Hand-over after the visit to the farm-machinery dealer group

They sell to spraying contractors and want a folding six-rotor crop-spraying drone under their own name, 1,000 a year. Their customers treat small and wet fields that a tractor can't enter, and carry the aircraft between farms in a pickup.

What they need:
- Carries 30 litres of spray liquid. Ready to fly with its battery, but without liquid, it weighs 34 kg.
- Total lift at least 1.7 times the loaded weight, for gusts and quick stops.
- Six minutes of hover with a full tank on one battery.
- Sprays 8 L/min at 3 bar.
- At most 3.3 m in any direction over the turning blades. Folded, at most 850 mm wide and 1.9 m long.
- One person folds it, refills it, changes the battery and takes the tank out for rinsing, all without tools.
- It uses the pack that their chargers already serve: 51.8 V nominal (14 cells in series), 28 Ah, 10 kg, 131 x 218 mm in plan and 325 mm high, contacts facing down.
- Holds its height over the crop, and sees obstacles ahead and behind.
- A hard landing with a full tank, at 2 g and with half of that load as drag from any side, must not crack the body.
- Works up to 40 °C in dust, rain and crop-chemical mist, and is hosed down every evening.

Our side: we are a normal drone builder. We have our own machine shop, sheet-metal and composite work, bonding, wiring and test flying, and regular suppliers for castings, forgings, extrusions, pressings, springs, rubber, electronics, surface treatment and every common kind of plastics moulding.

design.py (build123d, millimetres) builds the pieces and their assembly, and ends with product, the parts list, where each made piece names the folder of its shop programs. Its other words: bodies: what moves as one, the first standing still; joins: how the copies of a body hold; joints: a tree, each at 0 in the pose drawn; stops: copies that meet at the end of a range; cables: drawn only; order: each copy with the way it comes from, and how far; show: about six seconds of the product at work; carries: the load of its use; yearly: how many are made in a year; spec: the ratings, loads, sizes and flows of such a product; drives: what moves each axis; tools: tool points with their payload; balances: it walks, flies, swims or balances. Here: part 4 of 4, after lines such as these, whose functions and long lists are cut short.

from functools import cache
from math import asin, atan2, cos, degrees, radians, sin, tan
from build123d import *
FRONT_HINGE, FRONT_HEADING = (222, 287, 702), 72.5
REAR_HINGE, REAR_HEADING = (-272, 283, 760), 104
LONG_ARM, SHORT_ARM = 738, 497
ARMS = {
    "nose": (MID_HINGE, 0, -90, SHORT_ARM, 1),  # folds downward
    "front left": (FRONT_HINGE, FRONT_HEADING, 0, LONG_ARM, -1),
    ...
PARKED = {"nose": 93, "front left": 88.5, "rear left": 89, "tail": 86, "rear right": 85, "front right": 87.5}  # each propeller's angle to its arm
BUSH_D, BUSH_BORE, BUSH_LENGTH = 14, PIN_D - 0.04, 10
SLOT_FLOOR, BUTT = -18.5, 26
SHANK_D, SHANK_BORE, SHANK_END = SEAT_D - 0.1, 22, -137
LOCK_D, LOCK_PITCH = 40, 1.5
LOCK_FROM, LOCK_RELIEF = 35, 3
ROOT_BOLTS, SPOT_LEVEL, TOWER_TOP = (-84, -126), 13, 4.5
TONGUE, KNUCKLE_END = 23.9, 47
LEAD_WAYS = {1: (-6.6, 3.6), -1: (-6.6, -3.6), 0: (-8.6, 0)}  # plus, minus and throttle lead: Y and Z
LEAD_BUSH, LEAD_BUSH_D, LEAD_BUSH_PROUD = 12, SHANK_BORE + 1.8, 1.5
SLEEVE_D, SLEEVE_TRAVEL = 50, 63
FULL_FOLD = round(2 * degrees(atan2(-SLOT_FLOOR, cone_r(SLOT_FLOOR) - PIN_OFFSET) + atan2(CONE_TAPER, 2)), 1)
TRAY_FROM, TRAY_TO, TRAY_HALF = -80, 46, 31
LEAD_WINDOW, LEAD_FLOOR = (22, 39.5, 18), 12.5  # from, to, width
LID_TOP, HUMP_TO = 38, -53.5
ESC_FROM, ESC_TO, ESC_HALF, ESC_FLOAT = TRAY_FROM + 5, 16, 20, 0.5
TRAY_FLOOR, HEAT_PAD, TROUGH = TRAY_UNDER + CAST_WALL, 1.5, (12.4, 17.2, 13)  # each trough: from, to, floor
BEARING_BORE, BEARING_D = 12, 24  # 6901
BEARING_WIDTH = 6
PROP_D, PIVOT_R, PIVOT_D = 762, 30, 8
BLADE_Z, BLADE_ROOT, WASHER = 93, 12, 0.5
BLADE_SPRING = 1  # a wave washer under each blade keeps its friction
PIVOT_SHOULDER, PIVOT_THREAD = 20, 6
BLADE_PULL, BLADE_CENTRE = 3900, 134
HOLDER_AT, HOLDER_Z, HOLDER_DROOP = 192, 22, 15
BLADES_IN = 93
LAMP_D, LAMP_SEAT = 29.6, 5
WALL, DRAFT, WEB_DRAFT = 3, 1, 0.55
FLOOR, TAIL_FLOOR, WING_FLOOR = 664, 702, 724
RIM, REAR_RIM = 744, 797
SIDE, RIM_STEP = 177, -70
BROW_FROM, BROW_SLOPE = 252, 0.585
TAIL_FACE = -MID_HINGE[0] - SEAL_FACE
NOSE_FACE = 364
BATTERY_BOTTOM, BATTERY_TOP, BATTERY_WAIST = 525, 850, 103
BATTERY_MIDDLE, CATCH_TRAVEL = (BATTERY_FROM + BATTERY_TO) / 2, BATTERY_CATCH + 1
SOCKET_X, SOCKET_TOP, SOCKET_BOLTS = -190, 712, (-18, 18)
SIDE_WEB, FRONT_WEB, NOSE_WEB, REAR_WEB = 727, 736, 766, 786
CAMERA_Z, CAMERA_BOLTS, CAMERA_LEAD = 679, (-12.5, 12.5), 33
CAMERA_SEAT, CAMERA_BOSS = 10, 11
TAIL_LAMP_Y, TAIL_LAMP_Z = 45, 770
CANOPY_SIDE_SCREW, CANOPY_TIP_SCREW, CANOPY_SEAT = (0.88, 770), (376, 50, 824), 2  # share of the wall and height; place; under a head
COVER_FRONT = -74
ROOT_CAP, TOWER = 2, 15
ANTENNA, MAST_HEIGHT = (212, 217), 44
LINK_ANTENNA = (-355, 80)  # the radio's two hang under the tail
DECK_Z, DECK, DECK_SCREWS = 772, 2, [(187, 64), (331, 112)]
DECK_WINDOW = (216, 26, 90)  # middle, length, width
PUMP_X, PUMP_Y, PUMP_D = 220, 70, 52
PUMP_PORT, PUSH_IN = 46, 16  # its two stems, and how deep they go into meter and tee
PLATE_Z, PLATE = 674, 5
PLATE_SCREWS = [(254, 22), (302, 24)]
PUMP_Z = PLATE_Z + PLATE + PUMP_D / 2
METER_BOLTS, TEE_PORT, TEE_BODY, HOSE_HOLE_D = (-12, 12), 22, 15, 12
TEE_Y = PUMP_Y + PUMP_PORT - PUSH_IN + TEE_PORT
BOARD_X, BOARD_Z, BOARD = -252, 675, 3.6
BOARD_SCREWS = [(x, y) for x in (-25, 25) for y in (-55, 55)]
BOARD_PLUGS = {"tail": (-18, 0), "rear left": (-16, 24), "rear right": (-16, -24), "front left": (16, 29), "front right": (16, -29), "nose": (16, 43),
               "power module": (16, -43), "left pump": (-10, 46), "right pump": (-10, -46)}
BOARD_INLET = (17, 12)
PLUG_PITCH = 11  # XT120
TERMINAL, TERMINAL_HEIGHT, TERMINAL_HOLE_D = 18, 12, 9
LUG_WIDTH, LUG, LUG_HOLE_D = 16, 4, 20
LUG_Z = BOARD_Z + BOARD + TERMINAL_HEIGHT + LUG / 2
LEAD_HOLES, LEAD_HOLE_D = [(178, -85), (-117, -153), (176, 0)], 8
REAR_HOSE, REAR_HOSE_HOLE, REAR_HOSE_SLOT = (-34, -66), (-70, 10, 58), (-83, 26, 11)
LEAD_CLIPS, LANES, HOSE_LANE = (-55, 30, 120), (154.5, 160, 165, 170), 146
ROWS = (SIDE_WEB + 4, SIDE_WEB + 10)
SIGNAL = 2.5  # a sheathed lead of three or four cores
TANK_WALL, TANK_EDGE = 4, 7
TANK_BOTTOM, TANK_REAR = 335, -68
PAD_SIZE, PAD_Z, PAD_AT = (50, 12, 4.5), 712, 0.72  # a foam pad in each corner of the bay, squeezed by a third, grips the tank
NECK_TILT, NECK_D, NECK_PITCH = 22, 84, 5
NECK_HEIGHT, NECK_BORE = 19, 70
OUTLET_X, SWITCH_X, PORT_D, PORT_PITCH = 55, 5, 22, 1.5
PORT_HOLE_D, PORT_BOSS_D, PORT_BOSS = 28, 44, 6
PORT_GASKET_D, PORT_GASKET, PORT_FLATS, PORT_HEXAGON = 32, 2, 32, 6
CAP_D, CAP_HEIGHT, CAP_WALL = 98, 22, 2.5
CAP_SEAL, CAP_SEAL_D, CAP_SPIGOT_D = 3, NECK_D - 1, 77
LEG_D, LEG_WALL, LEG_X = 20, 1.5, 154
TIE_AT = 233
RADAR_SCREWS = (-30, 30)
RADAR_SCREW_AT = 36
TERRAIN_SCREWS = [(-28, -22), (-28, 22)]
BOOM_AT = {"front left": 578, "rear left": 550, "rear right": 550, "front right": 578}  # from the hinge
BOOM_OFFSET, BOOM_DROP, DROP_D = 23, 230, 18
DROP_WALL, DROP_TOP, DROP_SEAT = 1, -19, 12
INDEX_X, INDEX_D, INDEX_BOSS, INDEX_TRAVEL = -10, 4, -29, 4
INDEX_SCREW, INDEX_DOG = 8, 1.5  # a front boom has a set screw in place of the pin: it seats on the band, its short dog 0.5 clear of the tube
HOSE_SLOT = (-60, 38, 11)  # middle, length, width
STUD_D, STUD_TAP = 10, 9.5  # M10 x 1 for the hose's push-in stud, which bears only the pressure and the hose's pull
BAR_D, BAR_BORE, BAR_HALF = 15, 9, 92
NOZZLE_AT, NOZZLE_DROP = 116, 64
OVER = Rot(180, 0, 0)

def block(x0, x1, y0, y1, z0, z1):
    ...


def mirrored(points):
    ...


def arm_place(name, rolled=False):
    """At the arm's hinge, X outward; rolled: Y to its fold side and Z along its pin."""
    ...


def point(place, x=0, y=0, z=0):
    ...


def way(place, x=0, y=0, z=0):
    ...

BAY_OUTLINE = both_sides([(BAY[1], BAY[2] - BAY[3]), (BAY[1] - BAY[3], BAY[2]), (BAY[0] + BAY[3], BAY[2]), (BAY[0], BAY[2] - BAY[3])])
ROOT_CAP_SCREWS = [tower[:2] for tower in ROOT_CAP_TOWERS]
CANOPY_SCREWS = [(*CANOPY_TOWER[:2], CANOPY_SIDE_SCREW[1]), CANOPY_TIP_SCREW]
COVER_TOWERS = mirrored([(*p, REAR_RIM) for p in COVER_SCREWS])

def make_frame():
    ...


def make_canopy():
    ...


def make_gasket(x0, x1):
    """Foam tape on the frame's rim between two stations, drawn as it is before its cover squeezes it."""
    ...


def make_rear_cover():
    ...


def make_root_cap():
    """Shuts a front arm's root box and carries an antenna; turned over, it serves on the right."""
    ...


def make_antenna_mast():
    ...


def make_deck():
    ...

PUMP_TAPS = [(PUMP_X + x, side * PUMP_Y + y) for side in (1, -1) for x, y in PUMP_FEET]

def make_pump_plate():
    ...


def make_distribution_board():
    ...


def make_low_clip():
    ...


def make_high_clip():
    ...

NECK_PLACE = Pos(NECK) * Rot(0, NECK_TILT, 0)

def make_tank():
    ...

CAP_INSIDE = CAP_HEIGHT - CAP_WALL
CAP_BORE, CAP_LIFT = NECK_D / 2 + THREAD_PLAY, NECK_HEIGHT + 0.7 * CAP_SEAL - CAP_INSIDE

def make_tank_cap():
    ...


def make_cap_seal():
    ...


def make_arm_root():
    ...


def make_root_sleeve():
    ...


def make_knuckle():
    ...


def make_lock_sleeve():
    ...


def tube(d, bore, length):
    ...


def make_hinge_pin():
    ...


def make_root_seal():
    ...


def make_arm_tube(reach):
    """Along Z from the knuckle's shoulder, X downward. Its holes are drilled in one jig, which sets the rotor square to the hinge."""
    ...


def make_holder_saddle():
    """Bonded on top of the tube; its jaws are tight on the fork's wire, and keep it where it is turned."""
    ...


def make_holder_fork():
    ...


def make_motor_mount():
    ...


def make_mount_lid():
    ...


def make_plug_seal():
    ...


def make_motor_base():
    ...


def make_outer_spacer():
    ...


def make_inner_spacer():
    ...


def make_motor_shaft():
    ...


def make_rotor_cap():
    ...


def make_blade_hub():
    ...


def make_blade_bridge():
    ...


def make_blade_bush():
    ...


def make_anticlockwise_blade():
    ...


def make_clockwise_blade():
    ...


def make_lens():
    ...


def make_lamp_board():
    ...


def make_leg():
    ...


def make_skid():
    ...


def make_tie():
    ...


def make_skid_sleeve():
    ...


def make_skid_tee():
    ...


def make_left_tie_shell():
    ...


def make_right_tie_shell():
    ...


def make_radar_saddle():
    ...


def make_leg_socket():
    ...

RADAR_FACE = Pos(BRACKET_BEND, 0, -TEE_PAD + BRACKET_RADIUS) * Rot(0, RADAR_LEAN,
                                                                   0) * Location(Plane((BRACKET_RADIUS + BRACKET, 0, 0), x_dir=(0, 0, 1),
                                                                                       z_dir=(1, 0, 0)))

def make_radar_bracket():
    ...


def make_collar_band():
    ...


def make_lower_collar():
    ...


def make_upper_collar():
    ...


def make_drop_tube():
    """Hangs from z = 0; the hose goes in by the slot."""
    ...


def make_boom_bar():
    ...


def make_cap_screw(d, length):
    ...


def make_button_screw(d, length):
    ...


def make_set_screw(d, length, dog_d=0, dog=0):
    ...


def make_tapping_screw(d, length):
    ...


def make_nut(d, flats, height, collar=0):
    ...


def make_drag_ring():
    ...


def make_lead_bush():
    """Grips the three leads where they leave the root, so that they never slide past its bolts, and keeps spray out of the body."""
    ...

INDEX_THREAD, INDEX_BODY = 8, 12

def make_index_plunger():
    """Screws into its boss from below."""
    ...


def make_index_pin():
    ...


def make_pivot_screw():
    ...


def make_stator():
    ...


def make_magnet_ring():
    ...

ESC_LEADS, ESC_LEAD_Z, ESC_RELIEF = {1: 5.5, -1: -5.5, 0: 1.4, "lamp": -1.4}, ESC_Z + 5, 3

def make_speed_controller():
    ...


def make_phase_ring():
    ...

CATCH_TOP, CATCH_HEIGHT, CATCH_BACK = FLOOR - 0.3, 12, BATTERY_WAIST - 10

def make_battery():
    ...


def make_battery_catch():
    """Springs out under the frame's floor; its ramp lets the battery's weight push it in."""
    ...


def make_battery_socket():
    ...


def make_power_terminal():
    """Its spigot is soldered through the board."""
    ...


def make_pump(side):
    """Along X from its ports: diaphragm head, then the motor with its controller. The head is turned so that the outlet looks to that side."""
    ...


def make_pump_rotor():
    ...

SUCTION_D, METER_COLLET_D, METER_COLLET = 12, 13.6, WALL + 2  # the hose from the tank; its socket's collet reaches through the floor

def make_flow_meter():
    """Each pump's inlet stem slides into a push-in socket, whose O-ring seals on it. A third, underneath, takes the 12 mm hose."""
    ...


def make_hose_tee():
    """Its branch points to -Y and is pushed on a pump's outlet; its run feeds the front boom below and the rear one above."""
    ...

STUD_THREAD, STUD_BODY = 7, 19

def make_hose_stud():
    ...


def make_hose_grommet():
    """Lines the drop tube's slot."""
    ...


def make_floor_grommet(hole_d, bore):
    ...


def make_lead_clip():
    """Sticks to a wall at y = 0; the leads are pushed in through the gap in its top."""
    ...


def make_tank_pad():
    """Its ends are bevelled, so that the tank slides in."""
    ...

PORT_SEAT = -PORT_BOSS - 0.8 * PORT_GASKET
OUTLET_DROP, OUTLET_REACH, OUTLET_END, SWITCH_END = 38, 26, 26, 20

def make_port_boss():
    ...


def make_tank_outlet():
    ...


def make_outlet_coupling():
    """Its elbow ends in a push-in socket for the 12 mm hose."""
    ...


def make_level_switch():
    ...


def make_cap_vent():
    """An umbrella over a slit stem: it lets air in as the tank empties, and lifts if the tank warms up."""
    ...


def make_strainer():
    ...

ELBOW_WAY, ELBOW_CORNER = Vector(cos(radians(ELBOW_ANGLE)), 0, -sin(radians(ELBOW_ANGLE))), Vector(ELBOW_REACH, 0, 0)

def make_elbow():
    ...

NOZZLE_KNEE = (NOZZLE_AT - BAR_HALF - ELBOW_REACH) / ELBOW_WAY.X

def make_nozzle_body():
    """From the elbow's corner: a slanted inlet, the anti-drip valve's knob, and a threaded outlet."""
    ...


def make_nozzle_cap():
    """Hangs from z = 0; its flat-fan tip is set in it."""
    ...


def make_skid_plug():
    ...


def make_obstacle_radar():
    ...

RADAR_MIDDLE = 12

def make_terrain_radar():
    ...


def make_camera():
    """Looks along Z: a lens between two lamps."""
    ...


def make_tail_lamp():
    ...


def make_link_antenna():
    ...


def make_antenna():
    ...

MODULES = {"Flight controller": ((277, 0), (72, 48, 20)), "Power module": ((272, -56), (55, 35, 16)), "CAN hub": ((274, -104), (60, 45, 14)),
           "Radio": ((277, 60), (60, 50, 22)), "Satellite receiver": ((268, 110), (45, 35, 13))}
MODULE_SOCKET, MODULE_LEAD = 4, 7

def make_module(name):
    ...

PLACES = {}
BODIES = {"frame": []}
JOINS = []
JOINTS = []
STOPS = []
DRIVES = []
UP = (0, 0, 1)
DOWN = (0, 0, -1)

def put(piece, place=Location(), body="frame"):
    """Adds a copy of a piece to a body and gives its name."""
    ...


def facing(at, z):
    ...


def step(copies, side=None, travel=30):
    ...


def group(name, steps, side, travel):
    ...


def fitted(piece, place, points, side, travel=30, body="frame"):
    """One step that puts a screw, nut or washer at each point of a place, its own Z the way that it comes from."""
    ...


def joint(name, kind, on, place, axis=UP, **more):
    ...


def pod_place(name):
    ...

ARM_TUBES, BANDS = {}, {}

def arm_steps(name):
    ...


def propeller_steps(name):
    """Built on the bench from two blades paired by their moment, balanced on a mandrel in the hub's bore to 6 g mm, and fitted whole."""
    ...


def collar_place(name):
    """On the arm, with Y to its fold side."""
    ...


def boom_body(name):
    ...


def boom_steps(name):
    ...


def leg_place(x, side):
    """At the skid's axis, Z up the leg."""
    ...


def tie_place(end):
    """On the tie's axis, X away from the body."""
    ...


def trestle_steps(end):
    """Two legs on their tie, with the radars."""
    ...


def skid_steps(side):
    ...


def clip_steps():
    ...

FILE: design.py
def inside_steps():
    here, floor = Location(), FLOOR + WALL
    nose = facing((NOSE_FACE + (CAMERA_Z - RIM) * tan(radians(DRAFT)), 0, CAMERA_Z), (cos(radians(DRAFT)), 0, -sin(radians(DRAFT))))
    nose = Location(Plane(nose.position, x_dir=(0, 1, 0), z_dir=way(nose, z=1)))
    tail = facing((TAIL_FACE - (TAIL_LAMP_Z - RIM) * tan(radians(DRAFT)), TAIL_LAMP_Y, TAIL_LAMP_Z), (-cos(radians(DRAFT)), 0, -sin(radians(DRAFT))))
    grommets = [put("Lead grommet", Pos(x, y, FLOOR)) for x, y in LEAD_HOLES]
    grommets += [put("Floor grommet", Pos(p)) for p in mirrored([(PUMP_X, TEE_Y, FLOOR)])]
    board = put("Distribution board", Pos(BOARD_X, 0, BOARD_Z))
    inlets = mirrored([(BOARD_X + BOARD_INLET[0], BOARD_INLET[1], BOARD_Z + BOARD)])
    terminals = [put("Power terminal", Pos(at)) for at in inlets]
    JOINS.extend([terminal, board, "solder"] for terminal in terminals)
    JOINS.extend([grommet, "Frame-1", "press"] for grommet in grommets)
    steps = [step(grommets, DOWN, 15), step(put("Camera", nose), (1, 0, 0)),
             fitted("Camera screw", nose, [(x, 0, CAMERA_SEAT) for x in CAMERA_BOLTS], UP),
             step(put("Tail lamp", tail), (-1, 0, 0)), fitted("Thin nut", tail, [(0, 0, -WALL)], DOWN, 15),
             fitted("Link antenna", here, mirrored([(*LINK_ANTENNA, TAIL_FLOOR)]), DOWN),
             fitted("Thin nut", here, mirrored([(*LINK_ANTENNA, TAIL_FLOOR + WALL)]), UP, 110),
             *group("board", [step(board), step(terminals, UP)], UP, 150),
             fitted("Board screw", here, [(BOARD_X + x, y, BOARD_Z + BOARD) for x, y in BOARD_SCREWS], UP, 150),
             {"put": [put("Battery socket", Pos(SOCKET_X, 0, floor))], "path": [[50, 0, 0], [0, 0, 150]]},
             fitted("Radar screw", here, [(SOCKET_X, y, FLOOR) for y in SOCKET_BOLTS], DOWN),
             fitted("Terminal screw", here, [(x, y, LUG_Z + LUG / 2) for x, y, _ in inlets], UP, 130),
             step(put("Flow meter", Pos(PUMP_X, 0, floor)), UP, 120), fitted("Screw M3x8", here, [(PUMP_X + x, 0, FLOOR) for x in METER_BOLTS], DOWN),
             step(put("Pump plate", Pos(0, 0, PLATE_Z)), UP, 150),
             fitted("Cover screw", here, [(*p, PLATE_Z + PLATE) for p in mirrored(PLATE_SCREWS)], UP, 150)]
    for side, name in ((1, "left pump"), (-1, "right pump")):
        place = Pos(PUMP_X, side * PUMP_Y, PUMP_Z)
        case, rotor = put("Left pump" if side > 0 else "Right pump", place), put("Pump rotor", place, name)
        joint(name, "hinge", "frame", place * Pos(60, 0, 0), (1, 0, 0))
        DRIVES.append({"joint": name, "by": [case, rotor], "rated": 0.19, "peak": 0.4, "speed": 18000})
        tee_piece = put("Hose tee", Pos(PUMP_X, side * TEE_Y, PUMP_Z) * Rot(0, 0, 90 - 90 * side))
        JOINS.extend([[tee_piece, case, "press"], [case, "Flow meter-1", "press"]])  # push-in collets and O-rings hold both stems
        # A pump is lowered beside the meter and slid into its socket.
        steps += [{"group": name, "steps": [step([case, rotor]), step(tee_piece, (0, side, 0))]},
                  {"put": ["@" + name], "path": [[0, side * (PUSH_IN + 1), 0], [0, 0, 150]]}]
    return steps + [fitted("Pump screw", here, [(*p, PLATE_Z + PLATE + 3) for p in PUMP_TAPS], UP, 150)]


def stuck_steps():
    """What is stuck on the frame's walls and rim: the leads' clips, the tank's pads and the covers' gaskets."""
    z, pieces = sum(ROWS) / 2, []
    for side in (1, -1):
        for x in LEAD_CLIPS:
            place = Pos(x, side * (SIDE - WALL + (z - RIM) * tan(radians(DRAFT))), z) * Rot(0, 0, 90 - 90 * side) * Rot(-DRAFT, 0, 0)
            pieces.append((put("Lead clip", place), UP))
        for a, b in (BAY_OUTLINE[:2], BAY_OUTLINE[3:1:-1]):
            start, along = Vector(a[0], side * a[1], PAD_Z), Vector(b[0] - a[0], side * (b[1] - a[1]))
            inward = Vector(along.X, -along.Y).normalized()
            at = start + along * PAD_AT - inward * (RIM - PAD_Z) * tan(radians(DRAFT / 2))
            pieces.append((put("Tank pad", Location(Plane(at, x_dir=UP, z_dir=inward)) * Rot(0, -DRAFT / 2, 0)), tuple(inward)))
    pieces += [(put("Canopy gasket"), UP), (put("Cover gasket"), UP)]
    JOINS.extend([piece, "Frame-1", "glue"] for piece, _ in pieces)
    return [step(piece, side) for piece, side in pieces]


def deck_steps():
    here, top = Location(), DECK_Z + DECK
    deck, modules = put("Deck", Pos(0, 0, DECK_Z)), [put(name, Pos(*at, top)) for name, (at, _) in MODULES.items()]
    JOINS.extend([module, deck, "glue"] for module in modules)  # on double-sided foam tape
    return [*group("deck", [step(deck), step(modules, UP)], UP, 90), fitted("Cover screw", here, [(*p, top) for p in mirrored(DECK_SCREWS)], UP, 80)]


def cover_steps():
    here, steps = Location(), []
    for side in (1, -1):
        cap = put("Root cap", Pos(0, 0, RIM) if side > 0 else Pos(0, 0, RIM + ROOT_CAP) * OVER)
        foot = Pos(ANTENNA[0], side * ANTENNA[1], RIM + ROOT_CAP)
        steps += group(f"antenna {side}", [step(cap), step(put("Antenna mast", foot), UP),
                                           step(put("Thin nut", foot * Pos(0, 0, -ROOT_CAP) * OVER), DOWN),
                                           step(put("Antenna", foot * Pos(0, 0, MAST_HEIGHT)), UP)], UP, 30)
    return steps + [fitted("Cover screw", here, [(*p, RIM + ROOT_CAP) for p in mirrored(ROOT_CAP_SCREWS)], UP), step(put("Canopy"), UP, 120),
                    fitted("Cover screw", here, [(x, y, z + CANOPY_SEAT) for x, y, z in mirrored(CANOPY_SCREWS)], UP, 40),
                    step(put("Rear cover"), UP, 40), fitted("Cover screw", here, [(x, y, top - WALL) for x, y, top in COVER_TOWERS], DOWN, 150)]


def load_steps():
    """The tank and the battery, which drop in from above."""
    mouth, out = NECK_PLACE * Pos(0, 0, NECK_HEIGHT), way(NECK_PLACE, z=1)
    top = NECK_PLACE * Pos(0, 0, CAP_LIFT)
    tank, strainer, battery = put("Tank"), put("Strainer", mouth), put("Battery")
    steps = [step(tank)]
    for piece, x in (("Level switch", SWITCH_X), ("Tank outlet", OUTLET_X)):
        port = Pos(x, 0, TANK_BOTTOM)
        boss, fitting, gasket = put("Port boss", port), put(piece, port), put("Port gasket", port * Pos(0, 0, PORT_SEAT))
        JOINS.append([boss, tank, "weld"])
        steps += [step(boss, DOWN, 15), *group(piece, [step(fitting), step(gasket, UP, 50)], DOWN, 50)]
    coupling = put("Outlet coupling", port)
    catches = [put("Battery catch", Pos(BATTERY_MIDDLE, 0, 0) * Rot(0, 0, turn), f"{hand} catch") for hand, turn in (("left", 0), ("right", 180))]
    for hand, side, catch in zip(("left", "right"), (1, -1), catches):
        joint(f"{hand} catch", "slide", "frame", Pos(BATTERY_MIDDLE, side * BATTERY_WAIST, CATCH_TOP - CATCH_HEIGHT / 2), (0, -side, 0),
              range=[0, CATCH_TRAVEL])
        STOPS.extend({"joint": f"{hand} catch", "at": end, "between": [catch, battery]} for end in (0, CATCH_TRAVEL))
    cap, seal, vent = (put(name, top * Pos(0, 0, z), "filler cap")
                       for name, z in (("Tank cap", 0), ("Cap seal", CAP_INSIDE - CAP_SEAL), ("Cap vent", CAP_HEIGHT + 2)))
    JOINS.extend([[tank, "Frame-1", "rests"], [strainer, tank, "rests"], [battery, "Frame-1", "rests"], [seal, cap, "press"], [vent, cap, "press"],
                  [coupling, "Tank outlet-1", "press"]])  # the coupling's own latch and O-ring hold it
    joint("filler cap", "screw", "frame", mouth, pitch=NECK_PITCH, range=[0, 1080], comes_out=True, holds_by=[seal, tank])
    built, screwed = group("cap", [step(cap), step(seal, -out), step(vent, out)], out, 25)
    steps += [step(strainer, out, 80), built, {**screwed, "lead": NECK_PITCH, "at": list(mouth.position)}]
    drawn_in = {catch: [0, -side * CATCH_TRAVEL, 0] for catch, side in zip(catches, (1, -1))}
    return [*group("tank", steps, UP, 620), step(coupling, DOWN, 20), {**step([battery, *catches], UP, 330), "aside": drawn_in}]


UNLOCKED, BOOM_UP, STOWED = round(360 * SLEEVE_TRAVEL / LOCK_PITCH), 180, {}
FOLDS = {name: FULL_FOLD if name not in BOOM_AT else 180 - FRONT_HEADING if name.startswith("front") else REAR_HEADING for name in ARMS}
# The arms cross-fold: a rear arm goes first, over the front one.
FOLDS_AFTER = {}
for hand in ("left", "right"):
    FOLDS_AFTER[f"rear {hand}"] = {f"rear {hand} index": INDEX_TRAVEL, f"rear {hand} boom": BOOM_UP}
    FOLDS_AFTER[f"front {hand}"] = {**FOLDS_AFTER[f"rear {hand}"], f"rear {hand} lock": UNLOCKED, f"rear {hand} fold": REAR_HEADING}
# Nose and tail arms go down once their blades lie inward, in the raised fork.
HANGING = [name for name in ARMS if name not in BOOM_AT]
SQUARED = {f"{name} rotor": (90 - PARKED[name]) * ARMS[name][4] for name in HANGING}
for name in HANGING:
    FOLDS_AFTER[name] = {f"{name} rotor": SQUARED[f"{name} rotor"], f"{name} blade 1": BLADES_IN, f"{name} blade 2": -BLADES_IN,
                         f"{name} holder": HOLDER_DROOP + 90}

ORDER = [step(put("Frame")), *trestle_steps(1), *trestle_steps(-1), *skid_steps(1), *skid_steps(-1), *clip_steps(), *inside_steps(),
         *(s for name in ARMS for s in arm_steps(name)), *(s for name in BOOM_AT for s in boom_steps(name)), *stuck_steps(), *deck_steps(),
         *cover_steps(), *(s for name in ARMS for s in propeller_steps(name)), *load_steps()]
STOPS.extend({"joint": f"{name} fold", "at": FOLDS[name], "between": [ARM_TUBES[name], clip]} for name, clip in STOWED.items())


# ================================================================ leads and hoses
CABLES = []
BEND_RADIUS = 3.1
POLES, LEAD, HOSE = ((1, "red rubber"), (-1, "black rubber")), "black rubber", "#b9c4cc plastic"
SOCKET_Z, WINDOW_X, UNDER_DECK = DECK_Z + DECK + MODULE_LEAD, DECK_WINDOW[0] + 4, DECK_Z - 12


def cable(d, finish, *runs):
    """Lays a cable through its corners, each run of them on one body, and rounds every corner."""
    marks = [(body, Vector(p)) for body, points in runs for p in points]
    ways = [(b - a).normalized() for (_, a), (_, b) in zip(marks, marks[1:])]
    through = [(*marks[0], ways[0])]
    for (body, at), before, after in zip(marks[1:], ways, ways[1:]):
        half = radians(before.get_angle(after) / 2)
        reach = max(BEND_RADIUS * d * tan(half), d)
        crown = [(body, at + (after - before).normalized() * reach * tan(half / 2), (before + after).normalized())] if half > 0.4 else []
        through += [(body, at - before * reach, before), *crown, (body, at + after * reach, after)]
    through.append((*marks[-1], ways[-1]))
    CABLES.append({"d": d, "finish": finish, "through": [[body, list(at), list(along)] for body, at, along in through]})


def on(place, *points):
    return [point(place, *p) for p in points]


def sided(side, *points):
    return [(x, side * y, z) for x, y, z in points]


def from_plug(name, z, shift=(0, 0)):
    x, y = BOARD_X + BOARD_PLUGS[name][0] + shift[0], BOARD_PLUGS[name][1] + shift[1]
    return [(x, y, BOARD_Z + BOARD), (x, y, z)]


def from_socket(module, y, row=0):
    """Out of a module's socket towards the tail."""
    (x, middle), (length, _, _) = MODULES[module]
    return [(x - length / 2 - MODULE_SOCKET, middle + y, SOCKET_Z + row), (WINDOW_X + row, middle + y, SOCKET_Z + row)]


def from_controller(y, z):
    """From the flight controller down through the deck."""
    return [*from_socket("Flight controller", y, -2), (WINDOW_X - 2, y, z)]


def channel(side, lane, row):
    """From the tail over the rear web, along the battery and the tank, and over the front web into the nose."""
    y, z, high = LANES[lane], ROWS[row], REAR_WEB + 4 + 6 * row
    return sided(side, (-228, y - 48, high), (-188, y - 30, high), (-108, y, z), (166, y, z), (188, y - 18, z + 14), (204, y - 46, z + 18))


def from_board(name, side, lane, row, shift=(0, 0)):
    run = channel(side, lane, row)
    return [*from_plug(name, run[0][2], shift), *run]


def to_tail(side, y, lane, row):
    run = channel(side, lane, row)[::-1]
    return [*from_controller(side * y, run[0][2] + 4), (WINDOW_X - 2, side * 90, run[0][2] + 4), *run]


def through_arm(name, entry, pole):
    """Past the root's bolts, through its bush, round the drum, along the tube and up into the speed controller."""
    flat, rolled, pod, y = arm_place(name), arm_place(name, True), pod_place(name), ESC_LEADS[pole]
    turn = (LEAD_WINDOW[1] - 4, y)
    return ([point(flat, ROOT_BOLTS[0] + 8, *entry), point(rolled, SLOT_FLOOR - LEAD_BUSH - 8, *LEAD_WAYS[pole])],
            [point(rolled, KNUCKLE_END + 16, *LEAD_WAYS[pole]),
             *on(pod, (-60, y, -6), (*turn, -6), (*turn, ESC_LEAD_Z), (ESC_TO + ESC_RELIEF, y, ESC_LEAD_Z))])


def drive_leads(name):
    """They wear a braided sleeve through root and hinge; the 30 that the fold takes up lies as a wave in the tube"""
    flat, pod, arm, side = arm_place(name), pod_place(name), f"{name} fold", -1 if name.endswith("right") else 1
    for lane, (pole, finish) in enumerate(POLES):
        entry = (6.2 * pole * side, -1.5)
        level, shift, mouth = ARMS[name][0][2] + entry[1], (pole * PLUG_PITCH / 2, 0), point(flat, SHANK_END - 52, *entry)
        if name == "tail":
            start = from_plug(name, level, (0, -entry[0]))
        elif name == "nose":
            start = [*from_board(name, 1, lane, 0, shift), (mouth.X + 5 * pole, 70, level), mouth + Vector(5 * pole, 0, 0)]
        elif name.startswith("rear"):
            start = [*from_plug(name, level, (-shift[0], 0)), mouth]
        else:  # over the end of the root, and back into it
            over, z = point(flat, SHANK_END, entry[0]), ROWS[1] + 4
            start = [*from_board(name, side, lane, 1, shift)[:-3], (135, side * LANES[lane], ROWS[1]), (over.X, side * LANES[lane], z),
                     (mouth.X, mouth.Y, z), mouth]
        inside, outside = through_arm(name, entry, pole)
        cable(5, finish, ("frame", start + inside), (arm, outside))
    entry = (5.5, 5.5)
    mouth = point(flat, SHANK_END - {"nose": 14, "tail": 14, "front": 24, "rear": 62}[name.split()[0]], *entry)
    if name == "nose":
        start = from_controller(entry[0], mouth.Z)
    elif name.startswith("front"):
        start = [*from_controller(side * 18, UNDER_DECK), *sided(side, (210, 76, UNDER_DECK - 2), (178, 96, UNDER_DECK - 10)), mouth]
    else:
        run = to_tail(1, 9, 2, 1) if name == "tail" else to_tail(side, 12, 3, 1)
        start = [*run, (mouth.X, mouth.Y, run[-1][2]), mouth]
    inside, outside = through_arm(name, entry, 0)
    cable(SIGNAL, LEAD, ("frame", start + inside), (arm, outside))
    x, y = LEAD_WINDOW[0] + 6, ESC_LEADS["lamp"]
    cable(SIGNAL, LEAD, (arm, on(pod, (ESC_TO + ESC_RELIEF, y, ESC_LEAD_Z), (x, y, ESC_LEAD_Z), (x, y, 0), (TRAY_TO + LAMP_SEAT - 1.6, y, 0))))


def body_leads():
    for side, name in ((1, "left pump"), (-1, "right pump")):
        top = PUMP_Z + PUMP_D / 2 - 1
        cable(4, LEAD, ("frame", [*from_board(name, side, 2, 0),
                                  *sided(side, (260, 110, top + 20), (308, PUMP_Y, top + 20), (308, PUMP_Y, top))]))
        cable(SIGNAL, LEAD, ("frame", [*from_controller(side * 15, UNDER_DECK + 3), *sided(side, (290, PUMP_Y, UNDER_DECK + 3), (290, PUMP_Y, top))]))
    cable(4, LEAD, ("frame", [*from_board("power module", -1, 0, 0), (210, -34, 750), (210, -34, SOCKET_Z), from_socket("Power module", 10)[0]]))
    for a, b in ((("Power module", 4), ("Flight controller", -18)), (("Power module", -10), ("CAN hub", 16)), (("Power module", -4), ("Radio", 4)),
                 (("Flight controller", -10), ("CAN hub", 8)), (("Flight controller", 18), ("Radio", -8)),
                 (("Flight controller", 10), ("Satellite receiver", -10))):
        cable(SIGNAL, LEAD, ("frame", [*from_socket(*a, 2), *from_socket(*b, 2)[::-1]]))
    cable(SIGNAL, LEAD, ("frame", from_controller(0, PUMP_Z + 14)))
    cable(SIGNAL, LEAD, ("frame", [*to_tail(1, 3, 3, 0), (-300, TAIL_LAMP_Y, REAR_WEB + 4), (-340, TAIL_LAMP_Y, REAR_WEB + 4),
                                   (-360, TAIL_LAMP_Y, TAIL_LAMP_Z), (TAIL_FACE + 11, TAIL_LAMP_Y, TAIL_LAMP_Z)]))
    x, y = LEAD_HOLES[2]
    cable(SIGNAL, LEAD, ("frame", [*from_controller(-3, UNDER_DECK), (x, y, UNDER_DECK - 6), (x, y, 630), (186, 11, 540), (174, 11, 345),
                                   (135, 11, 305), (OUTLET_X, 24, 305), (SWITCH_X, 0, 305), (SWITCH_X, 0, TANK_BOTTOM - SWITCH_END)]))
    under = DECK_Z - 3
    cable(SIGNAL, LEAD, ("frame", [(NOSE_FACE - 1, CAMERA_LEAD, CAMERA_Z), (340, CAMERA_LEAD, CAMERA_Z), (340, CAMERA_LEAD, under),
                                   (300, CAMERA_LEAD, under), (280, CAMERA_LEAD, UNDER_DECK), (214, CAMERA_LEAD, UNDER_DECK),
                                   (214, CAMERA_LEAD, SOCKET_Z), from_socket("Radio", -16)[0]]))
    for side, across in ((1, []), (-1, [(208, -100, SOCKET_Z + 14), (208, 90, SOCKET_Z + 14)])):
        (x, y), over = ANTENNA, FRONT_WEB + 3
        down = sided(side, (x, y, RIM + ROOT_CAP + MAST_HEIGHT - 6), (x, y, 724), (x, y - 13, 724), (x, y - 27, over), (x, 150, over),
                     (x, 150, SOCKET_Z))
        cable(SIGNAL, LEAD, ("frame", [*down, *across, *from_socket("Satellite receiver", 4 + 5 * side)[::-1]]))
    for side, lane, row in ((1, 2, 1), (-1, 3, 0)):
        run, (x, y), y_down = channel(-1, lane, row)[::-1], LINK_ANTENNA, -32 + 4 * side
        z, high = run[0][2] + 4, run[-1][2]
        start = [*from_socket("Radio", 14 + 3 * side, -2), *((WINDOW_X - 2, *p) for p in ((y_down, SOCKET_Z - 2), (y_down, z), (-90, z)))]
        end = sided(side, (-275, 60, high), (-335, 60, high), (x, y, high), (x, y, TAIL_FLOOR + 12))
        cable(SIGNAL, LEAD, ("frame", [*start, *run, *end]))
    for end, (x, y) in zip((1, -1), LEAD_HOLES):
        tie, socket = tie_place(end), from_socket("CAN hub", -14 * (end < 0))[0]
        start = [socket, (x, y, SOCKET_Z)] if end > 0 else [socket, (197, socket[1], SOCKET_Z), *channel(-1, 1, 0)[:2:-1], (x, y, ROWS[0])]
        down = [(x, y, FLOOR - 18), point(leg_place(end * LEG_X + 4, -1), 0, 24, 570), point(leg_place(end * LEG_X + 4, -1), 0, 24, TIE_AT + 30)]
        radar = tie * RADAR_FACE * Pos(RADAR_MIDDLE, 0, 13)
        cable(SIGNAL, LEAD, ("frame", [*start, *down, *on(radar, (0, end * 90, 0), (0, end * 51, 0))]))
        cable(SIGNAL, LEAD, ("frame", [*on(radar, (-30, -51, 0), (-30, -68, 0)), *on(tie, (-14, 68, -28), (-14, 35, -28))]))

def hoses():
    outlet = TANK_BOTTOM - OUTLET_DROP
    cable(SUCTION_D, HOSE, ("frame", [(OUTLET_X + OUTLET_REACH - PUSH_IN, 0, outlet), (135, 0, outlet), (174, 0, 345), (188, 0, 450), (196, 0, 560),
                                      (PUMP_X, 0, 610), (PUMP_X, 0, FLOOR + WALL - METER_COLLET + PUSH_IN)]))
    for name in BOOM_AT:
        flat, collar, side = arm_place(name), collar_place(name), -1 if name.endswith("right") else 1
        if name.startswith("front"):
            start = sided(side, (PUMP_X, TEE_Y, PUMP_Z - TEE_PORT + PUSH_IN), (PUMP_X, TEE_Y, 618), (240, 250, 622))
        else:
            z = SIDE_WEB + 4.5
            start = [*sided(side, (PUMP_X, TEE_Y, PUMP_Z + TEE_PORT - PUSH_IN), (PUMP_X, TEE_Y, z + 34), (160, HOSE_LANE, z), (-141, HOSE_LANE, z)),
                     *on(flat, *((u, side * REAR_HOSE[0], REAR_HOSE[1]) for u in (-150, -50)), (20, 0, -44))]
        under = on(flat, (200, 0, -32), (BOOM_AT[name] - 140, 0, -32))
        drop = on(collar, (0, BOOM_OFFSET, HOSE_SLOT[0] - 8), (0, BOOM_OFFSET, DROP_SEAT + STUD_BODY - BOOM_DROP))
        cable(8, HOSE, ("frame", start), (f"{name} fold", under), (boom_body(name), [drop[0] + Vector(0, -side * 34, 28), *drop]))


for name in ARMS:
    drive_leads(name)
body_leads()
hoses()


def copies(name, shape):
    return [place * shape for place in PLACES[name]]


if __name__ == "__main__":
    assembly = Compound(children=[
        *copies("Frame", make_frame()),  # Frame
        *copies("Canopy", make_canopy()),  # Canopy
        *copies("Rear cover", make_rear_cover()),  # Rear cover
        *copies("Root cap", make_root_cap()),  # Root cap
        *copies("Antenna mast", make_antenna_mast()),  # Antenna mast
        *copies("Deck", make_deck()),  # Deck
        *copies("Pump plate", make_pump_plate()),  # Pump plate
        *copies("Distribution board", make_distribution_board()),  # Distribution board
        *copies("Low clip", make_low_clip()),  # Low clip
        *copies("High clip", make_high_clip()),  # High clip
        *copies("Tank", make_tank()),  # Tank
        *copies("Tank cap", make_tank_cap()),  # Tank cap
        *copies("Cap seal", make_cap_seal()),  # Cap seal
        *copies("Arm root", make_arm_root()),  # Arm root
        *copies("Root sleeve", make_root_sleeve()),  # Root sleeve
        *copies("Knuckle", make_knuckle()),  # Knuckle
        *copies("Lock sleeve", make_lock_sleeve()),  # Lock sleeve
        *copies("Motor mount", make_motor_mount()),  # Motor mount
        *copies("Mount lid", make_mount_lid()),  # Mount lid
        *copies("Motor base", make_motor_base()),  # Motor base
        *copies("Outer spacer", make_outer_spacer()),  # Outer spacer
        *copies("Inner spacer", make_inner_spacer()),  # Inner spacer
        *copies("Motor shaft", make_motor_shaft()),  # Motor shaft
        *copies("Rotor cap", make_rotor_cap()),  # Rotor cap
        *copies("Blade hub", make_blade_hub()),  # Blade hub
        *copies("Blade bridge", make_blade_bridge()),  # Blade bridge
        *copies("Blade bush", make_blade_bush()),  # Blade bush
        *copies("Anticlockwise blade", make_anticlockwise_blade()),  # Anticlockwise blade
        *copies("Clockwise blade", make_clockwise_blade()),  # Clockwise blade
        *copies("Lens", make_lens()),  # Lens
        *copies("Lamp board", make_lamp_board()),  # Lamp board
        *copies("Leg socket", make_leg_socket()),  # Leg socket
        *copies("Leg", make_leg()),  # Leg
        *copies("Tie", make_tie()),  # Tie
        *copies("Skid", make_skid()),  # Skid
        *copies("Skid tee", make_skid_tee()),  # Skid tee
        *copies("Left tie shell", make_left_tie_shell()),  # Left tie shell
        *copies("Right tie shell", make_right_tie_shell()),  # Right tie shell
        *copies("Skid sleeve", make_skid_sleeve()),  # Skid sleeve
        *copies("Radar saddle", make_radar_saddle()),  # Radar saddle
        *copies("Radar bracket", make_radar_bracket()),  # Radar bracket
        *copies("Lower collar", make_lower_collar()),  # Lower collar
        *copies("Upper collar", make_upper_collar()),  # Upper collar
        *copies("Drop tube", make_drop_tube()),  # Drop tube
        *copies("Boom bar", make_boom_bar()),  # Boom bar
        *copies("Elbow", make_elbow()),  # Elbow
        *copies("Long tube", make_arm_tube(LONG_ARM)),  # Long tube
        *copies("Short tube", make_arm_tube(SHORT_ARM)),  # Short tube
        *copies("Collar band", make_collar_band()),  # Collar band
        *copies("Holder saddle", make_holder_saddle()),  # Holder saddle
        *copies("Holder fork", make_holder_fork()),  # Holder fork
        *copies("Index plunger", make_index_plunger()),  # Index plunger
        *copies("Index pin", make_index_pin()),  # Index pin
        *copies("Hinge pin", make_hinge_pin()),  # Hinge pin
        *copies("Hinge bush", tube(BUSH_D, BUSH_BORE, BUSH_LENGTH)),  # Hinge bush
        *copies("Lead bush", make_lead_bush()),  # Lead bush
        *copies("Root seal", make_root_seal()),  # Root seal
        *copies("Drag ring", make_drag_ring()),  # Drag ring
        *copies("Stator", make_stator()),  # Stator
        *copies("Magnet ring", make_magnet_ring()),  # Magnet ring
        *copies("Bearing outer ring", tube(BEARING_D, 16.3, BEARING_WIDTH)),  # Bearing outer ring
        *copies("Bearing inner ring", tube(15.8, BEARING_BORE, BEARING_WIDTH)),  # Bearing inner ring
        *copies("Wave spring", tube(23.5, 20, 1)),  # Wave spring
        *copies("Retaining washer", tube(15, 5.3, 1.2)),  # Retaining washer
        *copies("Speed controller", make_speed_controller()),  # Speed controller
        *copies("Thermal pad", block(ESC_FROM, ESC_TO, -ESC_HALF, ESC_HALF, 0, HEAT_PAD)),  # Thermal pad
        *copies("Phase ring", make_phase_ring()),  # Phase ring
        *copies("Plug seal", make_plug_seal()),  # Plug seal
        *copies("Blade washer", tube(18, PIVOT_D + 0.2, WASHER)),  # Blade washer
        *copies("Blade spring", tube(17, PIVOT_D + 0.4, BLADE_SPRING)),  # Blade spring
        *copies("Pivot screw", make_pivot_screw()),  # Pivot screw
        *copies("Battery", make_battery()),  # Battery
        *copies("Battery catch", make_battery_catch()),  # Battery catch
        *copies("Battery socket", make_battery_socket()),  # Battery socket
        *copies("Power terminal", make_power_terminal()),  # Power terminal
        *copies("Left pump", make_pump(1)),  # Left pump
        *copies("Right pump", make_pump(-1)),  # Right pump
        *copies("Pump rotor", make_pump_rotor()),  # Pump rotor
        *copies("Flow meter", make_flow_meter()),  # Flow meter
        *copies("Hose tee", make_hose_tee()),  # Hose tee
        *copies("Hose stud", make_hose_stud()),  # Hose stud
        *copies("Hose grommet", make_hose_grommet()),  # Hose grommet
        *copies("Lead grommet", make_floor_grommet(LEAD_HOLE_D, SIGNAL)),  # Lead grommet
        *copies("Floor grommet", make_floor_grommet(HOSE_HOLE_D, 8)),  # Floor grommet
        *copies("Lead clip", make_lead_clip()),  # Lead clip
        *copies("Tank pad", make_tank_pad()),  # Tank pad
        *copies("Canopy gasket", make_gasket(BROW_FROM + 10, 420)),  # Canopy gasket
        *copies("Cover gasket", make_gasket(-420, COVER_FRONT - 1)),  # Cover gasket
        *copies("Tank outlet", make_tank_outlet()),  # Tank outlet
        *copies("Level switch", make_level_switch()),  # Level switch
        *copies("Outlet coupling", make_outlet_coupling()),  # Outlet coupling
        *copies("Port boss", make_port_boss()),  # Port boss
        *copies("Port gasket", tube(PORT_GASKET_D, PORT_D, PORT_GASKET)),  # Port gasket
        *copies("Cap vent", make_cap_vent()),  # Cap vent
        *copies("Strainer", make_strainer()),  # Strainer
        *copies("Nozzle body", make_nozzle_body()),  # Nozzle body
        *copies("Nozzle cap", make_nozzle_cap()),  # Nozzle cap
        *copies("Skid plug", make_skid_plug()),  # Skid plug
        *copies("Obstacle radar", make_obstacle_radar()),  # Obstacle radar
        *copies("Terrain radar", make_terrain_radar()),  # Terrain radar
        *copies("Camera", make_camera()),  # Camera
        *copies("Tail lamp", make_tail_lamp()),  # Tail lamp
        *copies("Antenna", make_antenna()),  # Antenna
        *copies("Link antenna", make_link_antenna()),  # Link antenna
        *copies("Flight controller", make_module("Flight controller")),  # Flight controller
        *copies("Power module", make_module("Power module")),  # Power module
        *copies("CAN hub", make_module("CAN hub")),  # CAN hub
        *copies("Radio", make_module("Radio")),  # Radio
        *copies("Satellite receiver", make_module("Satellite receiver")),  # Satellite receiver
        *copies("Root bolt", make_cap_screw(5, 45)),  # Root bolt
        *copies("Motor screw", make_cap_screw(4, 25)),  # Motor screw
        *copies("Keel bolt", make_cap_screw(4, 20)),  # Keel bolt
        *copies("Leg bolt", make_cap_screw(4, 50)),  # Leg bolt
        *copies("Screw M4x10", make_cap_screw(4, 10)),  # Screw M4x10
        *copies("Pump screw", make_cap_screw(4, 8)),  # Pump screw
        *copies("Stop screw", make_cap_screw(4, 6)),  # Stop screw
        *copies("Terminal screw", make_cap_screw(8, 12)),  # Terminal screw
        *copies("Pod screw", make_set_screw(4, 6)),  # Pod screw
        *copies("Index screw", make_set_screw(6, INDEX_SCREW, INDEX_D, INDEX_DOG)),  # Index screw
        *copies("Shaft screw", make_button_screw(5, 10)),  # Shaft screw
        *copies("Leg screw", make_button_screw(6, 30)),  # Leg screw
        *copies("Tee bolt", make_button_screw(4, 35)),  # Tee bolt
        *copies("Long bolt", make_button_screw(4, 40)),  # Long bolt
        *copies("Clip screw", make_button_screw(4, 14)),  # Clip screw
        *copies("Radar screw", make_button_screw(4, 10)),  # Radar screw
        *copies("Screw M3x8", make_button_screw(3, 8)),  # Screw M3x8
        *copies("Collar screw", make_tapping_screw(4.2, 16)),  # Collar screw
        *copies("Cover screw", make_tapping_screw(3.5, 13)),  # Cover screw
        *copies("Board screw", make_tapping_screw(2.9, 9.5)),  # Board screw
        *copies("Camera screw", make_tapping_screw(2.9, 19)),  # Camera screw
        *copies("Nut M4", make_nut(4, 7, 3.2, 1.8)),  # Nut M4
        *copies("Nut M5", make_nut(5, 8, 4.7, 1.5)),  # Nut M5
        *copies("Thin nut", make_nut(10, 16, 5)),  # Thin nut
        *copies("Washer M6", tube(12, 6.4, 1.6)),  # Washer M6
    ])


def made(name, material, finish, **more):
    return name, {"folder": name.lower().replace(" ", "_"), "material": material, "finish": finish, **more}


def bought(name, what, finish, grams, **more):
    return name, {"bought": what, "finish": finish, "grams": grams, **more}


def standard(name, what, finish, **more):
    return name, {"bought": what, "finish": finish, **more}


def fastener(name, what, finish="blackened steel"):
    return standard(name, what, finish, material="stainless steel 304")


def thread(d, pitch, start, end, male=False):
    return {"male": male, "d": d, "pitch": pitch, "from": list(start), "to": list(end)}


NYLON = "PA6-GF30"
BLACK = "#1c1c1c plastic"
ANODISED = "black anodised"
POWDER = "#1e1e1e paint"
RED = "#f20d0d plastic"
ALLOY, STRONG_ALLOY, DIE_ALLOY = "aluminium 6061-T6", "aluminium 7075-T6", "aluminium A380"
MOTOR = "frameless brushless motor 9616, 24 slots, 28 poles, 110 rpm/V, 52 V 4500 W peak, with shrouded three-pole plug"
ESC = "potted speed controller 14S, 80 A, 120 A peak, on an aluminium base, with sealed three-pole socket, potted-in leads and 12 V lamp output"
BATTERY = "battery 14S 51.8 V 28 Ah 25 C lithium polymer in a hard case, with protection board, thermistor, two sprung catches and handle"
PLUNGER = "indexing plunger M6, 4 mm pin, sprung, with pull knob, stainless"
TAPE = "self-adhesive closed-cell EPDM foam tape 3 x 2"
PUMP = "brushless motor with controller and diaphragm pump head, 44-61 V 60 W, 5 L/min, 3.5 bar"
PORT_THREAD = thread(PORT_D, PORT_PITCH, (0, 0, PORT_SEAT), (0, 0, TANK_WALL), True)
NOZZLE_X = (ELBOW_WAY * NOZZLE_KNEE).X
# Through the tank to its outlet, and through each boom from its hose's stud to a nozzle; hoses and pumps lie between.
FLOWS = [{"of": "water", "bar": 0, "in": list(point(NECK_PLACE, z=-90)), "out": [OUTLET_X + OUTLET_REACH - 2, 0, TANK_BOTTOM - OUTLET_DROP],
          "bore": 8},
         *({"of": "water", "bar": 3.5, "in": list(point(bar, z=DROP_SEAT + STUD_BODY - 2)), "out": list(point(bar, NOZZLE_AT, 0, -NOZZLE_DROP - 18)),
            "bore": 3} for bar in PLACES["Boom bar"])]
# A rotor's peak thrust on the nose arm, a front and a rear arm, a blade's pull at full speed, and the most that the cap's vent lets the tank hold.
LOADS = [*({"on": f"Motor base-{k}", "newtons": 216, "way": list(UP), "at": list(point(place, z=LID_TOP))}
           for k, place in enumerate(PLACES["Motor base"][:3], 1)),
         *({"on": "Anticlockwise blade-1", "newtons": BLADE_PULL, "way": list(way(place, 1)), "at": list(point(place, BLADE_CENTRE))}
           for place in PLACES["Anticlockwise blade"][:1]), {"in": "Tank-1", "bar": 0.05}]
SPIN = {**{f"{name} rotor": 1800 + SQUARED.get(f"{name} rotor", 0) for name in ARMS}, "left pump": 1800, "right pump": 1800}

product = {
    "name": "Folding six-rotor crop sprayer, 30 L",
    "yearly": 1000,
    "pieces": dict([
        made("Frame", NYLON, BLACK),
        made("Canopy", "ASA", RED),
        made("Rear cover", "ASA", RED),
        made("Root cap", "aluminium 5052-H32", ANODISED),
        made("Antenna mast", ALLOY, ANODISED),
        made("Deck", "phenolic laminate", BLACK),
        made("Pump plate", "aluminium 5052-H32", ANODISED),
        made("Distribution board", "FR4", "green plastic"),
        made("Low clip", "TPU", BLACK),  # a hard grade, 64 Shore D
        made("High clip", "TPU", BLACK),  # a hard grade, 64 Shore D
        made("Tank", "HDPE", "#c6c6c6 plastic"),
        made("Tank cap", "PP", BLACK),
        made("Cap seal", "foam", "black rubber"),  # closed-cell EPDM
        made("Arm root", STRONG_ALLOY, ANODISED),
        made("Root sleeve", "stainless steel 303", "stainless steel"),
        made("Knuckle", STRONG_ALLOY, ANODISED, threads=[thread(LOCK_D, LOCK_PITCH, (LOCK_FROM, 0, 0), (KNUCKLE_END, 0, 0), True)]),
        made("Lock sleeve", ALLOY, ANODISED, threads=[thread(LOCK_D, LOCK_PITCH, (LOCK_FROM, 0, 0), (KNUCKLE_END, 0, 0))]),
        made("Hinge pin", "stainless steel 303", "stainless steel"),
        made("Root seal", "foam", "black rubber"),  # closed-cell EPDM
        made("Motor mount", DIE_ALLOY, POWDER),
        made("Mount lid", DIE_ALLOY, POWDER),
        made("Plug seal", "foam", "black rubber"),  # closed-cell EPDM, self-adhesive
        made("Motor base", ALLOY, ANODISED),
        made("Outer spacer", ALLOY, "aluminium"),
        made("Inner spacer", ALLOY, "aluminium"),
        made("Motor shaft", "stainless steel 420", "stainless steel"),
        made("Rotor cap", ALLOY, ANODISED),
        made("Blade hub", STRONG_ALLOY, ANODISED),
        made("Blade bridge", STRONG_ALLOY, ANODISED),
        made("Blade bush", "stainless steel 303", "stainless steel"),
        made("Anticlockwise blade", NYLON, "#585858 plastic"),
        made("Clockwise blade", NYLON, "#585858 plastic"),
        made("Lens", "PC", "#5cb531 plastic"),
        made("Lamp board", "FR4", "white plastic"),
        made("Leg socket", "aluminium 6063-T6", ANODISED),
        made("Leg", ALLOY, ANODISED),
        made("Tie", ALLOY, ANODISED),
        made("Skid", ALLOY, ANODISED),
        made("Skid tee", NYLON, BLACK),
        made("Left tie shell", NYLON, BLACK),
        made("Right tie shell", NYLON, BLACK),
        made("Skid sleeve", "foam", "black rubber"),
        made("Radar saddle", NYLON, BLACK),
        made("Radar bracket", "aluminium 5052-H32", ANODISED),
        made("Lower collar", NYLON, BLACK),
        made("Upper collar", NYLON, BLACK),
        made("Drop tube", ALLOY, ANODISED),
        made("Boom bar", NYLON, BLACK, threads=[thread(STUD_D, 1, (0, 0, DROP_SEAT), (0, 0, DROP_SEAT - STUD_TAP))]),
        made("Collar band", ALLOY, ANODISED),
        made("Holder saddle", "TPU", BLACK),
        made("Holder fork", "stainless steel 304", "blackened steel"),
        # The glass ply keeps the carbon from the aluminium that is clamped on it.
        bought("Long tube", "carbon fibre tube 35 x 32 x 709 with a glass outer ply, cross-drilled", BLACK, 174, material="carbon fibre"),
        bought("Short tube", "carbon fibre tube 35 x 32 x 468 with a glass outer ply, cross-drilled", BLACK, 115, material="carbon fibre"),
        bought("Index plunger", PLUNGER, "blackened steel", 5, threads=[thread(6, 1, (0, 0, 0), (0, 0, INDEX_THREAD), True)]),
        bought("Index pin", PLUNGER, "blackened steel", 3),
        bought("Hinge bush", "friction bush (tolerance ring) 12 x 14 x 10, 6.5 N m", "stainless steel", 2, material="stainless spring steel 301"),
        bought("Lead bush", "three-hole cable seal for a 22 mm bore and 5, 5 and 2.5 mm leads", "black rubber", 5, material="rubber EPDM"),
        standard("Drag ring", "ORING 39x2.5", "black rubber", material="rubber EPDM"),
        bought("Stator", MOTOR, "copper", 560),
        bought("Magnet ring", MOTOR, POWDER, 165),
        standard("Bearing outer ring", "BEARING 6901", "steel"),
        standard("Bearing inner ring", "BEARING 6901", "steel"),
        bought("Wave spring", "wave spring washer 23.5 x 20, free height 2, fitted 1", "steel", 0.5, material="stainless spring steel 301"),
        bought("Retaining washer", "large washer ISO 7093, 5.3 x 15 x 1.2", "stainless steel", 1.5, material="stainless steel 304"),
        bought("Speed controller", ESC, "#303438 plastic", 90),
        bought("Thermal pad", "self-adhesive silicone thermal pad 91 x 40 x 1.5, 3 W/mK", "#7f9db5 rubber", 15, material="silicone"),
        standard("Phase ring", "ORING 17.5x1.5", "black rubber", material="rubber EPDM"),
        bought("Blade washer", "PTFE washer 8.2 x 18 x 0.5", "white plastic", 0.2, material="PTFE"),
        bought("Blade spring", "wave spring washer 8.4 x 17 x 0.25, free height 1.4, 100 N at 1", "steel", 0.3,
               material="stainless spring steel 301"),
        bought("Pivot screw", "low-head shoulder screw 8 f9 x 20, M6 x 6", "blackened steel", 11, material="alloy steel 42CrMo4",
               threads=[thread(6, 1, (0, 0, -PIVOT_SHOULDER), (0, 0, -PIVOT_SHOULDER - PIVOT_THREAD), True)]),
        bought("Battery", BATTERY, "#6e6e6e plastic", 9980),
        bought("Battery catch", BATTERY, BLACK, 10),
        bought("Power terminal", "solder-in power terminal M8, 350 A, 700 A peak", "tin", 30, material="brass C360",
               threads=[thread(8, 1.25, (0, 0, TERMINAL_HEIGHT), (0, 0, 1))]),
        bought("Battery socket", "blade battery socket 100 V, 300 A, 600 A peak, anti-spark, with two screw lugs", BLACK, 170,
               threads=[thread(4, 0.7, (0, y, 0), (0, y, 10)) for y in SOCKET_BOLTS]),
        bought("Left pump", PUMP, BLACK, 300),
        bought("Right pump", PUMP, BLACK, 300),
        bought("Pump rotor", PUMP, "steel", 88),
        bought("Flow meter", "two-channel flow meter 5 V, 12 L/min, with three 12 mm push-in sockets", BLACK, 70,
               threads=[thread(3, 0.5, (x, 0, 0), (x, 0, 8)) for x in METER_BOLTS]),
        bought("Hose tee", "push-fit equal tee for 8 mm hose", BLACK, 10, material="acetal (POM)"),
        bought("Hose stud", "push-in stud for 8 mm hose, M10 x 1, with sealing ring and inside hexagon", "stainless steel", 10,
               material="stainless steel 316", threads=[thread(STUD_D, 1, (0, 0, 0), (0, 0, -STUD_THREAD), True)]),
        bought("Hose grommet", "oval grommet for a slot 38 x 11 in a 1 mm wall", "black rubber", 0.5, material="rubber EPDM"),
        bought("Lead grommet", "grommet for a 2.5 mm lead, 8 mm hole, 3 mm wall", "black rubber", 0.5, material="rubber EPDM"),
        bought("Floor grommet", "grommet for an 8 mm hose, 12 mm hole, 3 mm wall", "black rubber", 0.6, material="rubber EPDM"),
        bought("Lead clip", "self-adhesive cable clip 21 x 12", BLACK, 1, material="PA6"),
        bought("Tank pad", "self-adhesive cellular rubber pad 50 x 12 x 4.5, bevelled", "black rubber", 1, material="foam"),
        bought("Canopy gasket", TAPE, "black rubber", 0.5, material="foam"),
        bought("Cover gasket", TAPE, "black rubber", 1, material="foam"),
        bought("Port boss", "spin-weld tank boss M22 x 1.5", "#c6c6c6 plastic", 7, material="HDPE",
               threads=[thread(PORT_D, PORT_PITCH, (0, 0, -PORT_BOSS), (0, 0, TANK_WALL))]),
        bought("Tank outlet", "screw-in suction filter M22 x 1.5 with self-closing coupling plug", BLACK, 18, material="acetal (POM)",
               threads=[PORT_THREAD]),
        bought("Outlet coupling", "latching quick-coupling elbow with push-in socket for 12 mm hose", BLACK, 15, material="acetal (POM)"),
        bought("Level switch", "screw-in float level switch 5 V, M22 x 1.5, with plug", "white plastic", 14, material="PP", threads=[PORT_THREAD]),
        bought("Port gasket", "flat gasket 22 x 32 x 2", "black rubber", 1.6, material="rubber FKM"),
        bought("Cap vent", "two-way umbrella vent and safety valve, 0.05 bar", "black rubber", 0.6, material="rubber FKM"),
        bought("Strainer", "filler strainer basket 70, stainless mesh", "stainless steel", 25, material="stainless steel 316"),
        bought("Elbow", "nozzle elbow 125 degrees, 9 mm spigot and push-in socket", BLACK, 5, material="PA6"),
        bought("Nozzle body", "nozzle body with anti-drip valve", BLACK, 14, material="acetal (POM)",
               threads=[thread(BAR_D, 1.5, (NOZZLE_X, 0, -NOZZLE_DROP), (NOZZLE_X, 0, -NOZZLE_DROP - 10), True)]),
        bought("Nozzle cap", "nozzle cap with flat-fan tip 110-03", RED, 7, material="acetal (POM)",
               threads=[thread(BAR_D, 1.5, (0, 0, 0), (0, 0, -10))]),
        bought("Skid plug", "rubber tube end plug 20", "black rubber", 3, material="rubber EPDM"),
        bought("Obstacle radar", "obstacle radar 12 V 3 W, CAN", BLACK, 130,
               threads=[thread(4, 0.7, (RADAR_SCREW_AT - RADAR_MIDDLE, y, 0), (RADAR_SCREW_AT - RADAR_MIDDLE, y, 10)) for y in RADAR_SCREWS]),
        bought("Terrain radar", "terrain radar 12 V 2 W, CAN", BLACK, 70,
               threads=[thread(4, 0.7, (x, y, 0), (x, y, -10)) for x, y in TERRAIN_SCREWS]),
        bought("Camera", "camera with two lamps 12 V 6 W", BLACK, 60),
        bought("Tail lamp", "status lamp 5 V 0.5 W", "clear", 6, threads=[thread(10, 1, (0, 0, 0), (0, 0, -12), True)]),
        bought("Antenna", "helical satellite antenna", BLACK, 16, threads=[thread(6, 1, (0, 0, 0), (0, 0, -6), True)]),
        bought("Link antenna", "bulkhead dipole antenna 2.4 GHz", BLACK, 14, threads=[thread(10, 1, (0, 0, 0), (0, 0, -12), True)]),
        # The nose is vented, so each module on the deck is sealed in its own case.
        bought("Flight controller", "flight controller 5 V 3 W, IP67, with gyroscopes, accelerometers and barometer", "#3a3d44 paint", 90),
        bought("Power module", "power module 6S-14S, 5 V 3 A and 12 V 3 A, potted", BLACK, 45),
        bought("CAN hub", "CAN hub 12 V, potted", BLACK, 40),
        bought("Radio", "fan-cooled two-antenna radio receiver 12 V 5 W, IP67", BLACK, 75),
        bought("Satellite receiver", "dual-antenna satellite receiver 5 V 1 W, IP67", "#3a3d44 paint", 35),
        # The nuts lock by their nylon rings; thin nuts, and screws that go into metal, are put in with threadlocker.
        fastener("Root bolt", "ISO4762 M5x45", "stainless steel"),
        fastener("Motor screw", "ISO4762 M4x25"),
        fastener("Keel bolt", "ISO4762 M4x20"),
        fastener("Leg bolt", "ISO4762 M4x50"),
        fastener("Screw M4x10", "ISO4762 M4x10"),
        fastener("Pump screw", "ISO4762 M4x8", "stainless steel"),
        fastener("Stop screw", "ISO4762 M4x6"),
        fastener("Terminal screw", "ISO4762 M8x12", "stainless steel"),
        fastener("Pod screw", "ISO4026 M4x6"),
        bought("Index screw", "short dog-point set screw ISO 4028, M6 x 8", "blackened steel", 1.2, material="stainless steel 304",
               threads=[thread(6, 1, (0, 0, 0), (0, 0, INDEX_DOG - INDEX_SCREW), True)]),
        fastener("Shaft screw", "ISO7380 M5x10", "stainless steel"),
        fastener("Leg screw", "ISO7380 M6x30", "stainless steel"),
        fastener("Tee bolt", "ISO7380 M4x35"),
        fastener("Long bolt", "ISO7380 M4x40"),
        fastener("Clip screw", "ISO7380 M4x14"),
        fastener("Radar screw", "ISO7380 M4x10"),
        fastener("Screw M3x8", "ISO7380 M3x8", "stainless steel"),
        fastener("Collar screw", "TAPPING 4.2x16"),
        fastener("Cover screw", "TAPPING 3.5x13"),
        fastener("Board screw", "TAPPING 2.9x9.5", "stainless steel"),
        fastener("Camera screw", "TAPPING 2.9x19"),
        fastener("Nut M4", "ISO10511 M4"),
        fastener("Nut M5", "ISO7040 M5", "stainless steel"),
        fastener("Thin nut", "ISO4035 M10x1", "stainless steel"),
        fastener("Washer M6", "ISO7089 M6", "stainless steel"),
    ]),
    "bodies": BODIES,
    "joins": JOINS,
    "joints": JOINTS,
    "stops": STOPS,
    "drives": DRIVES,
    "tools": [{"on": "Tank-1", "at": [50, 0, 680], "payload_kg": 30}],
    "balances": True,
    # Supply rails
    #   51.8 V (60.9 V full), 190 A in loaded hover, 556 A with all six motors at their peak of 92 A (8 N m at 110 rpm/V):
    #     battery (700 A), its socket (600 A), two copper lugs of 64 mm2, two M8 terminals, distribution board (560 A, lacquered).
    #     The battery's own protection board cuts a short; this rail has no other fuse, since one that blew in flight would stop all six motors.
    #   12 V 3 A and 5 V 3 A: power module, fed from the board through a 5 A fuse.
    #   The three 5 A fuses break 1500 A at up to 350 V DC; a short at the end of one of their leads draws about 1000 A.
    #   12 V 0.1 A for each lamp: from the speed controller in its pod.
    # Drivers and inputs
    #   Six motors: each stator plugs into the sealed socket of the 120 A controller in its pod, which senses the rotor from the windings.
    #     Two 6 mm2 leads and a throttle lead are potted into the controller, and run without a joint through tube, hinge and root.
    #     Once drawn through, they get their keyed, shrouded plugs: an XT120 for the board, and a latching one for the flight controller.
    #   Two pumps: controller built in; a twin lead to an XT30 plug behind a 5 A fuse, and a speed lead to the flight controller.
    #   Flow meter, level switch, tail lamp, satellite receiver: 5 V and signal on one lead each from the flight controller.
    #   Antennas: coaxial leads from the two on the masts to the satellite receiver, and from the two under the tail to the radio.
    #   Four radars: 12 V and CAN from the hub, one lead down a leg to each pair. Radio with its fan: 12 V from the power module; it feeds the camera.
    # Stopping: the motors stop on the radio's kill command or when the throttle signal is lost; pulling the battery cuts every rail.
    "cables": CABLES,
    "order": ORDER,
    "show": [
        {"move": SPIN, "seconds": 2.6, "steady": True},
        {"move": {**{f"{name} lock": UNLOCKED for name in ARMS}, **{f"rear {hand} index": INDEX_TRAVEL for hand in ("left", "right")},
                  **{f"{name} blade {k}": side * (BLADES_IN if name in HANGING else -90) for name in ARMS for k, side in ((1, 1), (2, -1))}},
         "seconds": 1},
        {"move": {"rear left boom": BOOM_UP, "rear right boom": BOOM_UP, **{f"{name} holder": HOLDER_DROOP + 90 for name in HANGING}},
         "seconds": 0.8},
        {"move": {"rear left index": 0, "rear right index": 0,
                  **{f"{name} fold": 90 if name in HANGING else FOLDS[name] for name in ARMS if not name.startswith("front")}}, "seconds": 1},
        {"move": {f"{name} fold": FOLDS[name] for name in ARMS if name.startswith("front")}, "seconds": 1},
    ],
    "carries": [{"on": ["Tank-1"], "newtons": 300}],
    "spec": {"grams": 34000, "volts": 51.8, "flows": FLOWS, "loads": LOADS},
}
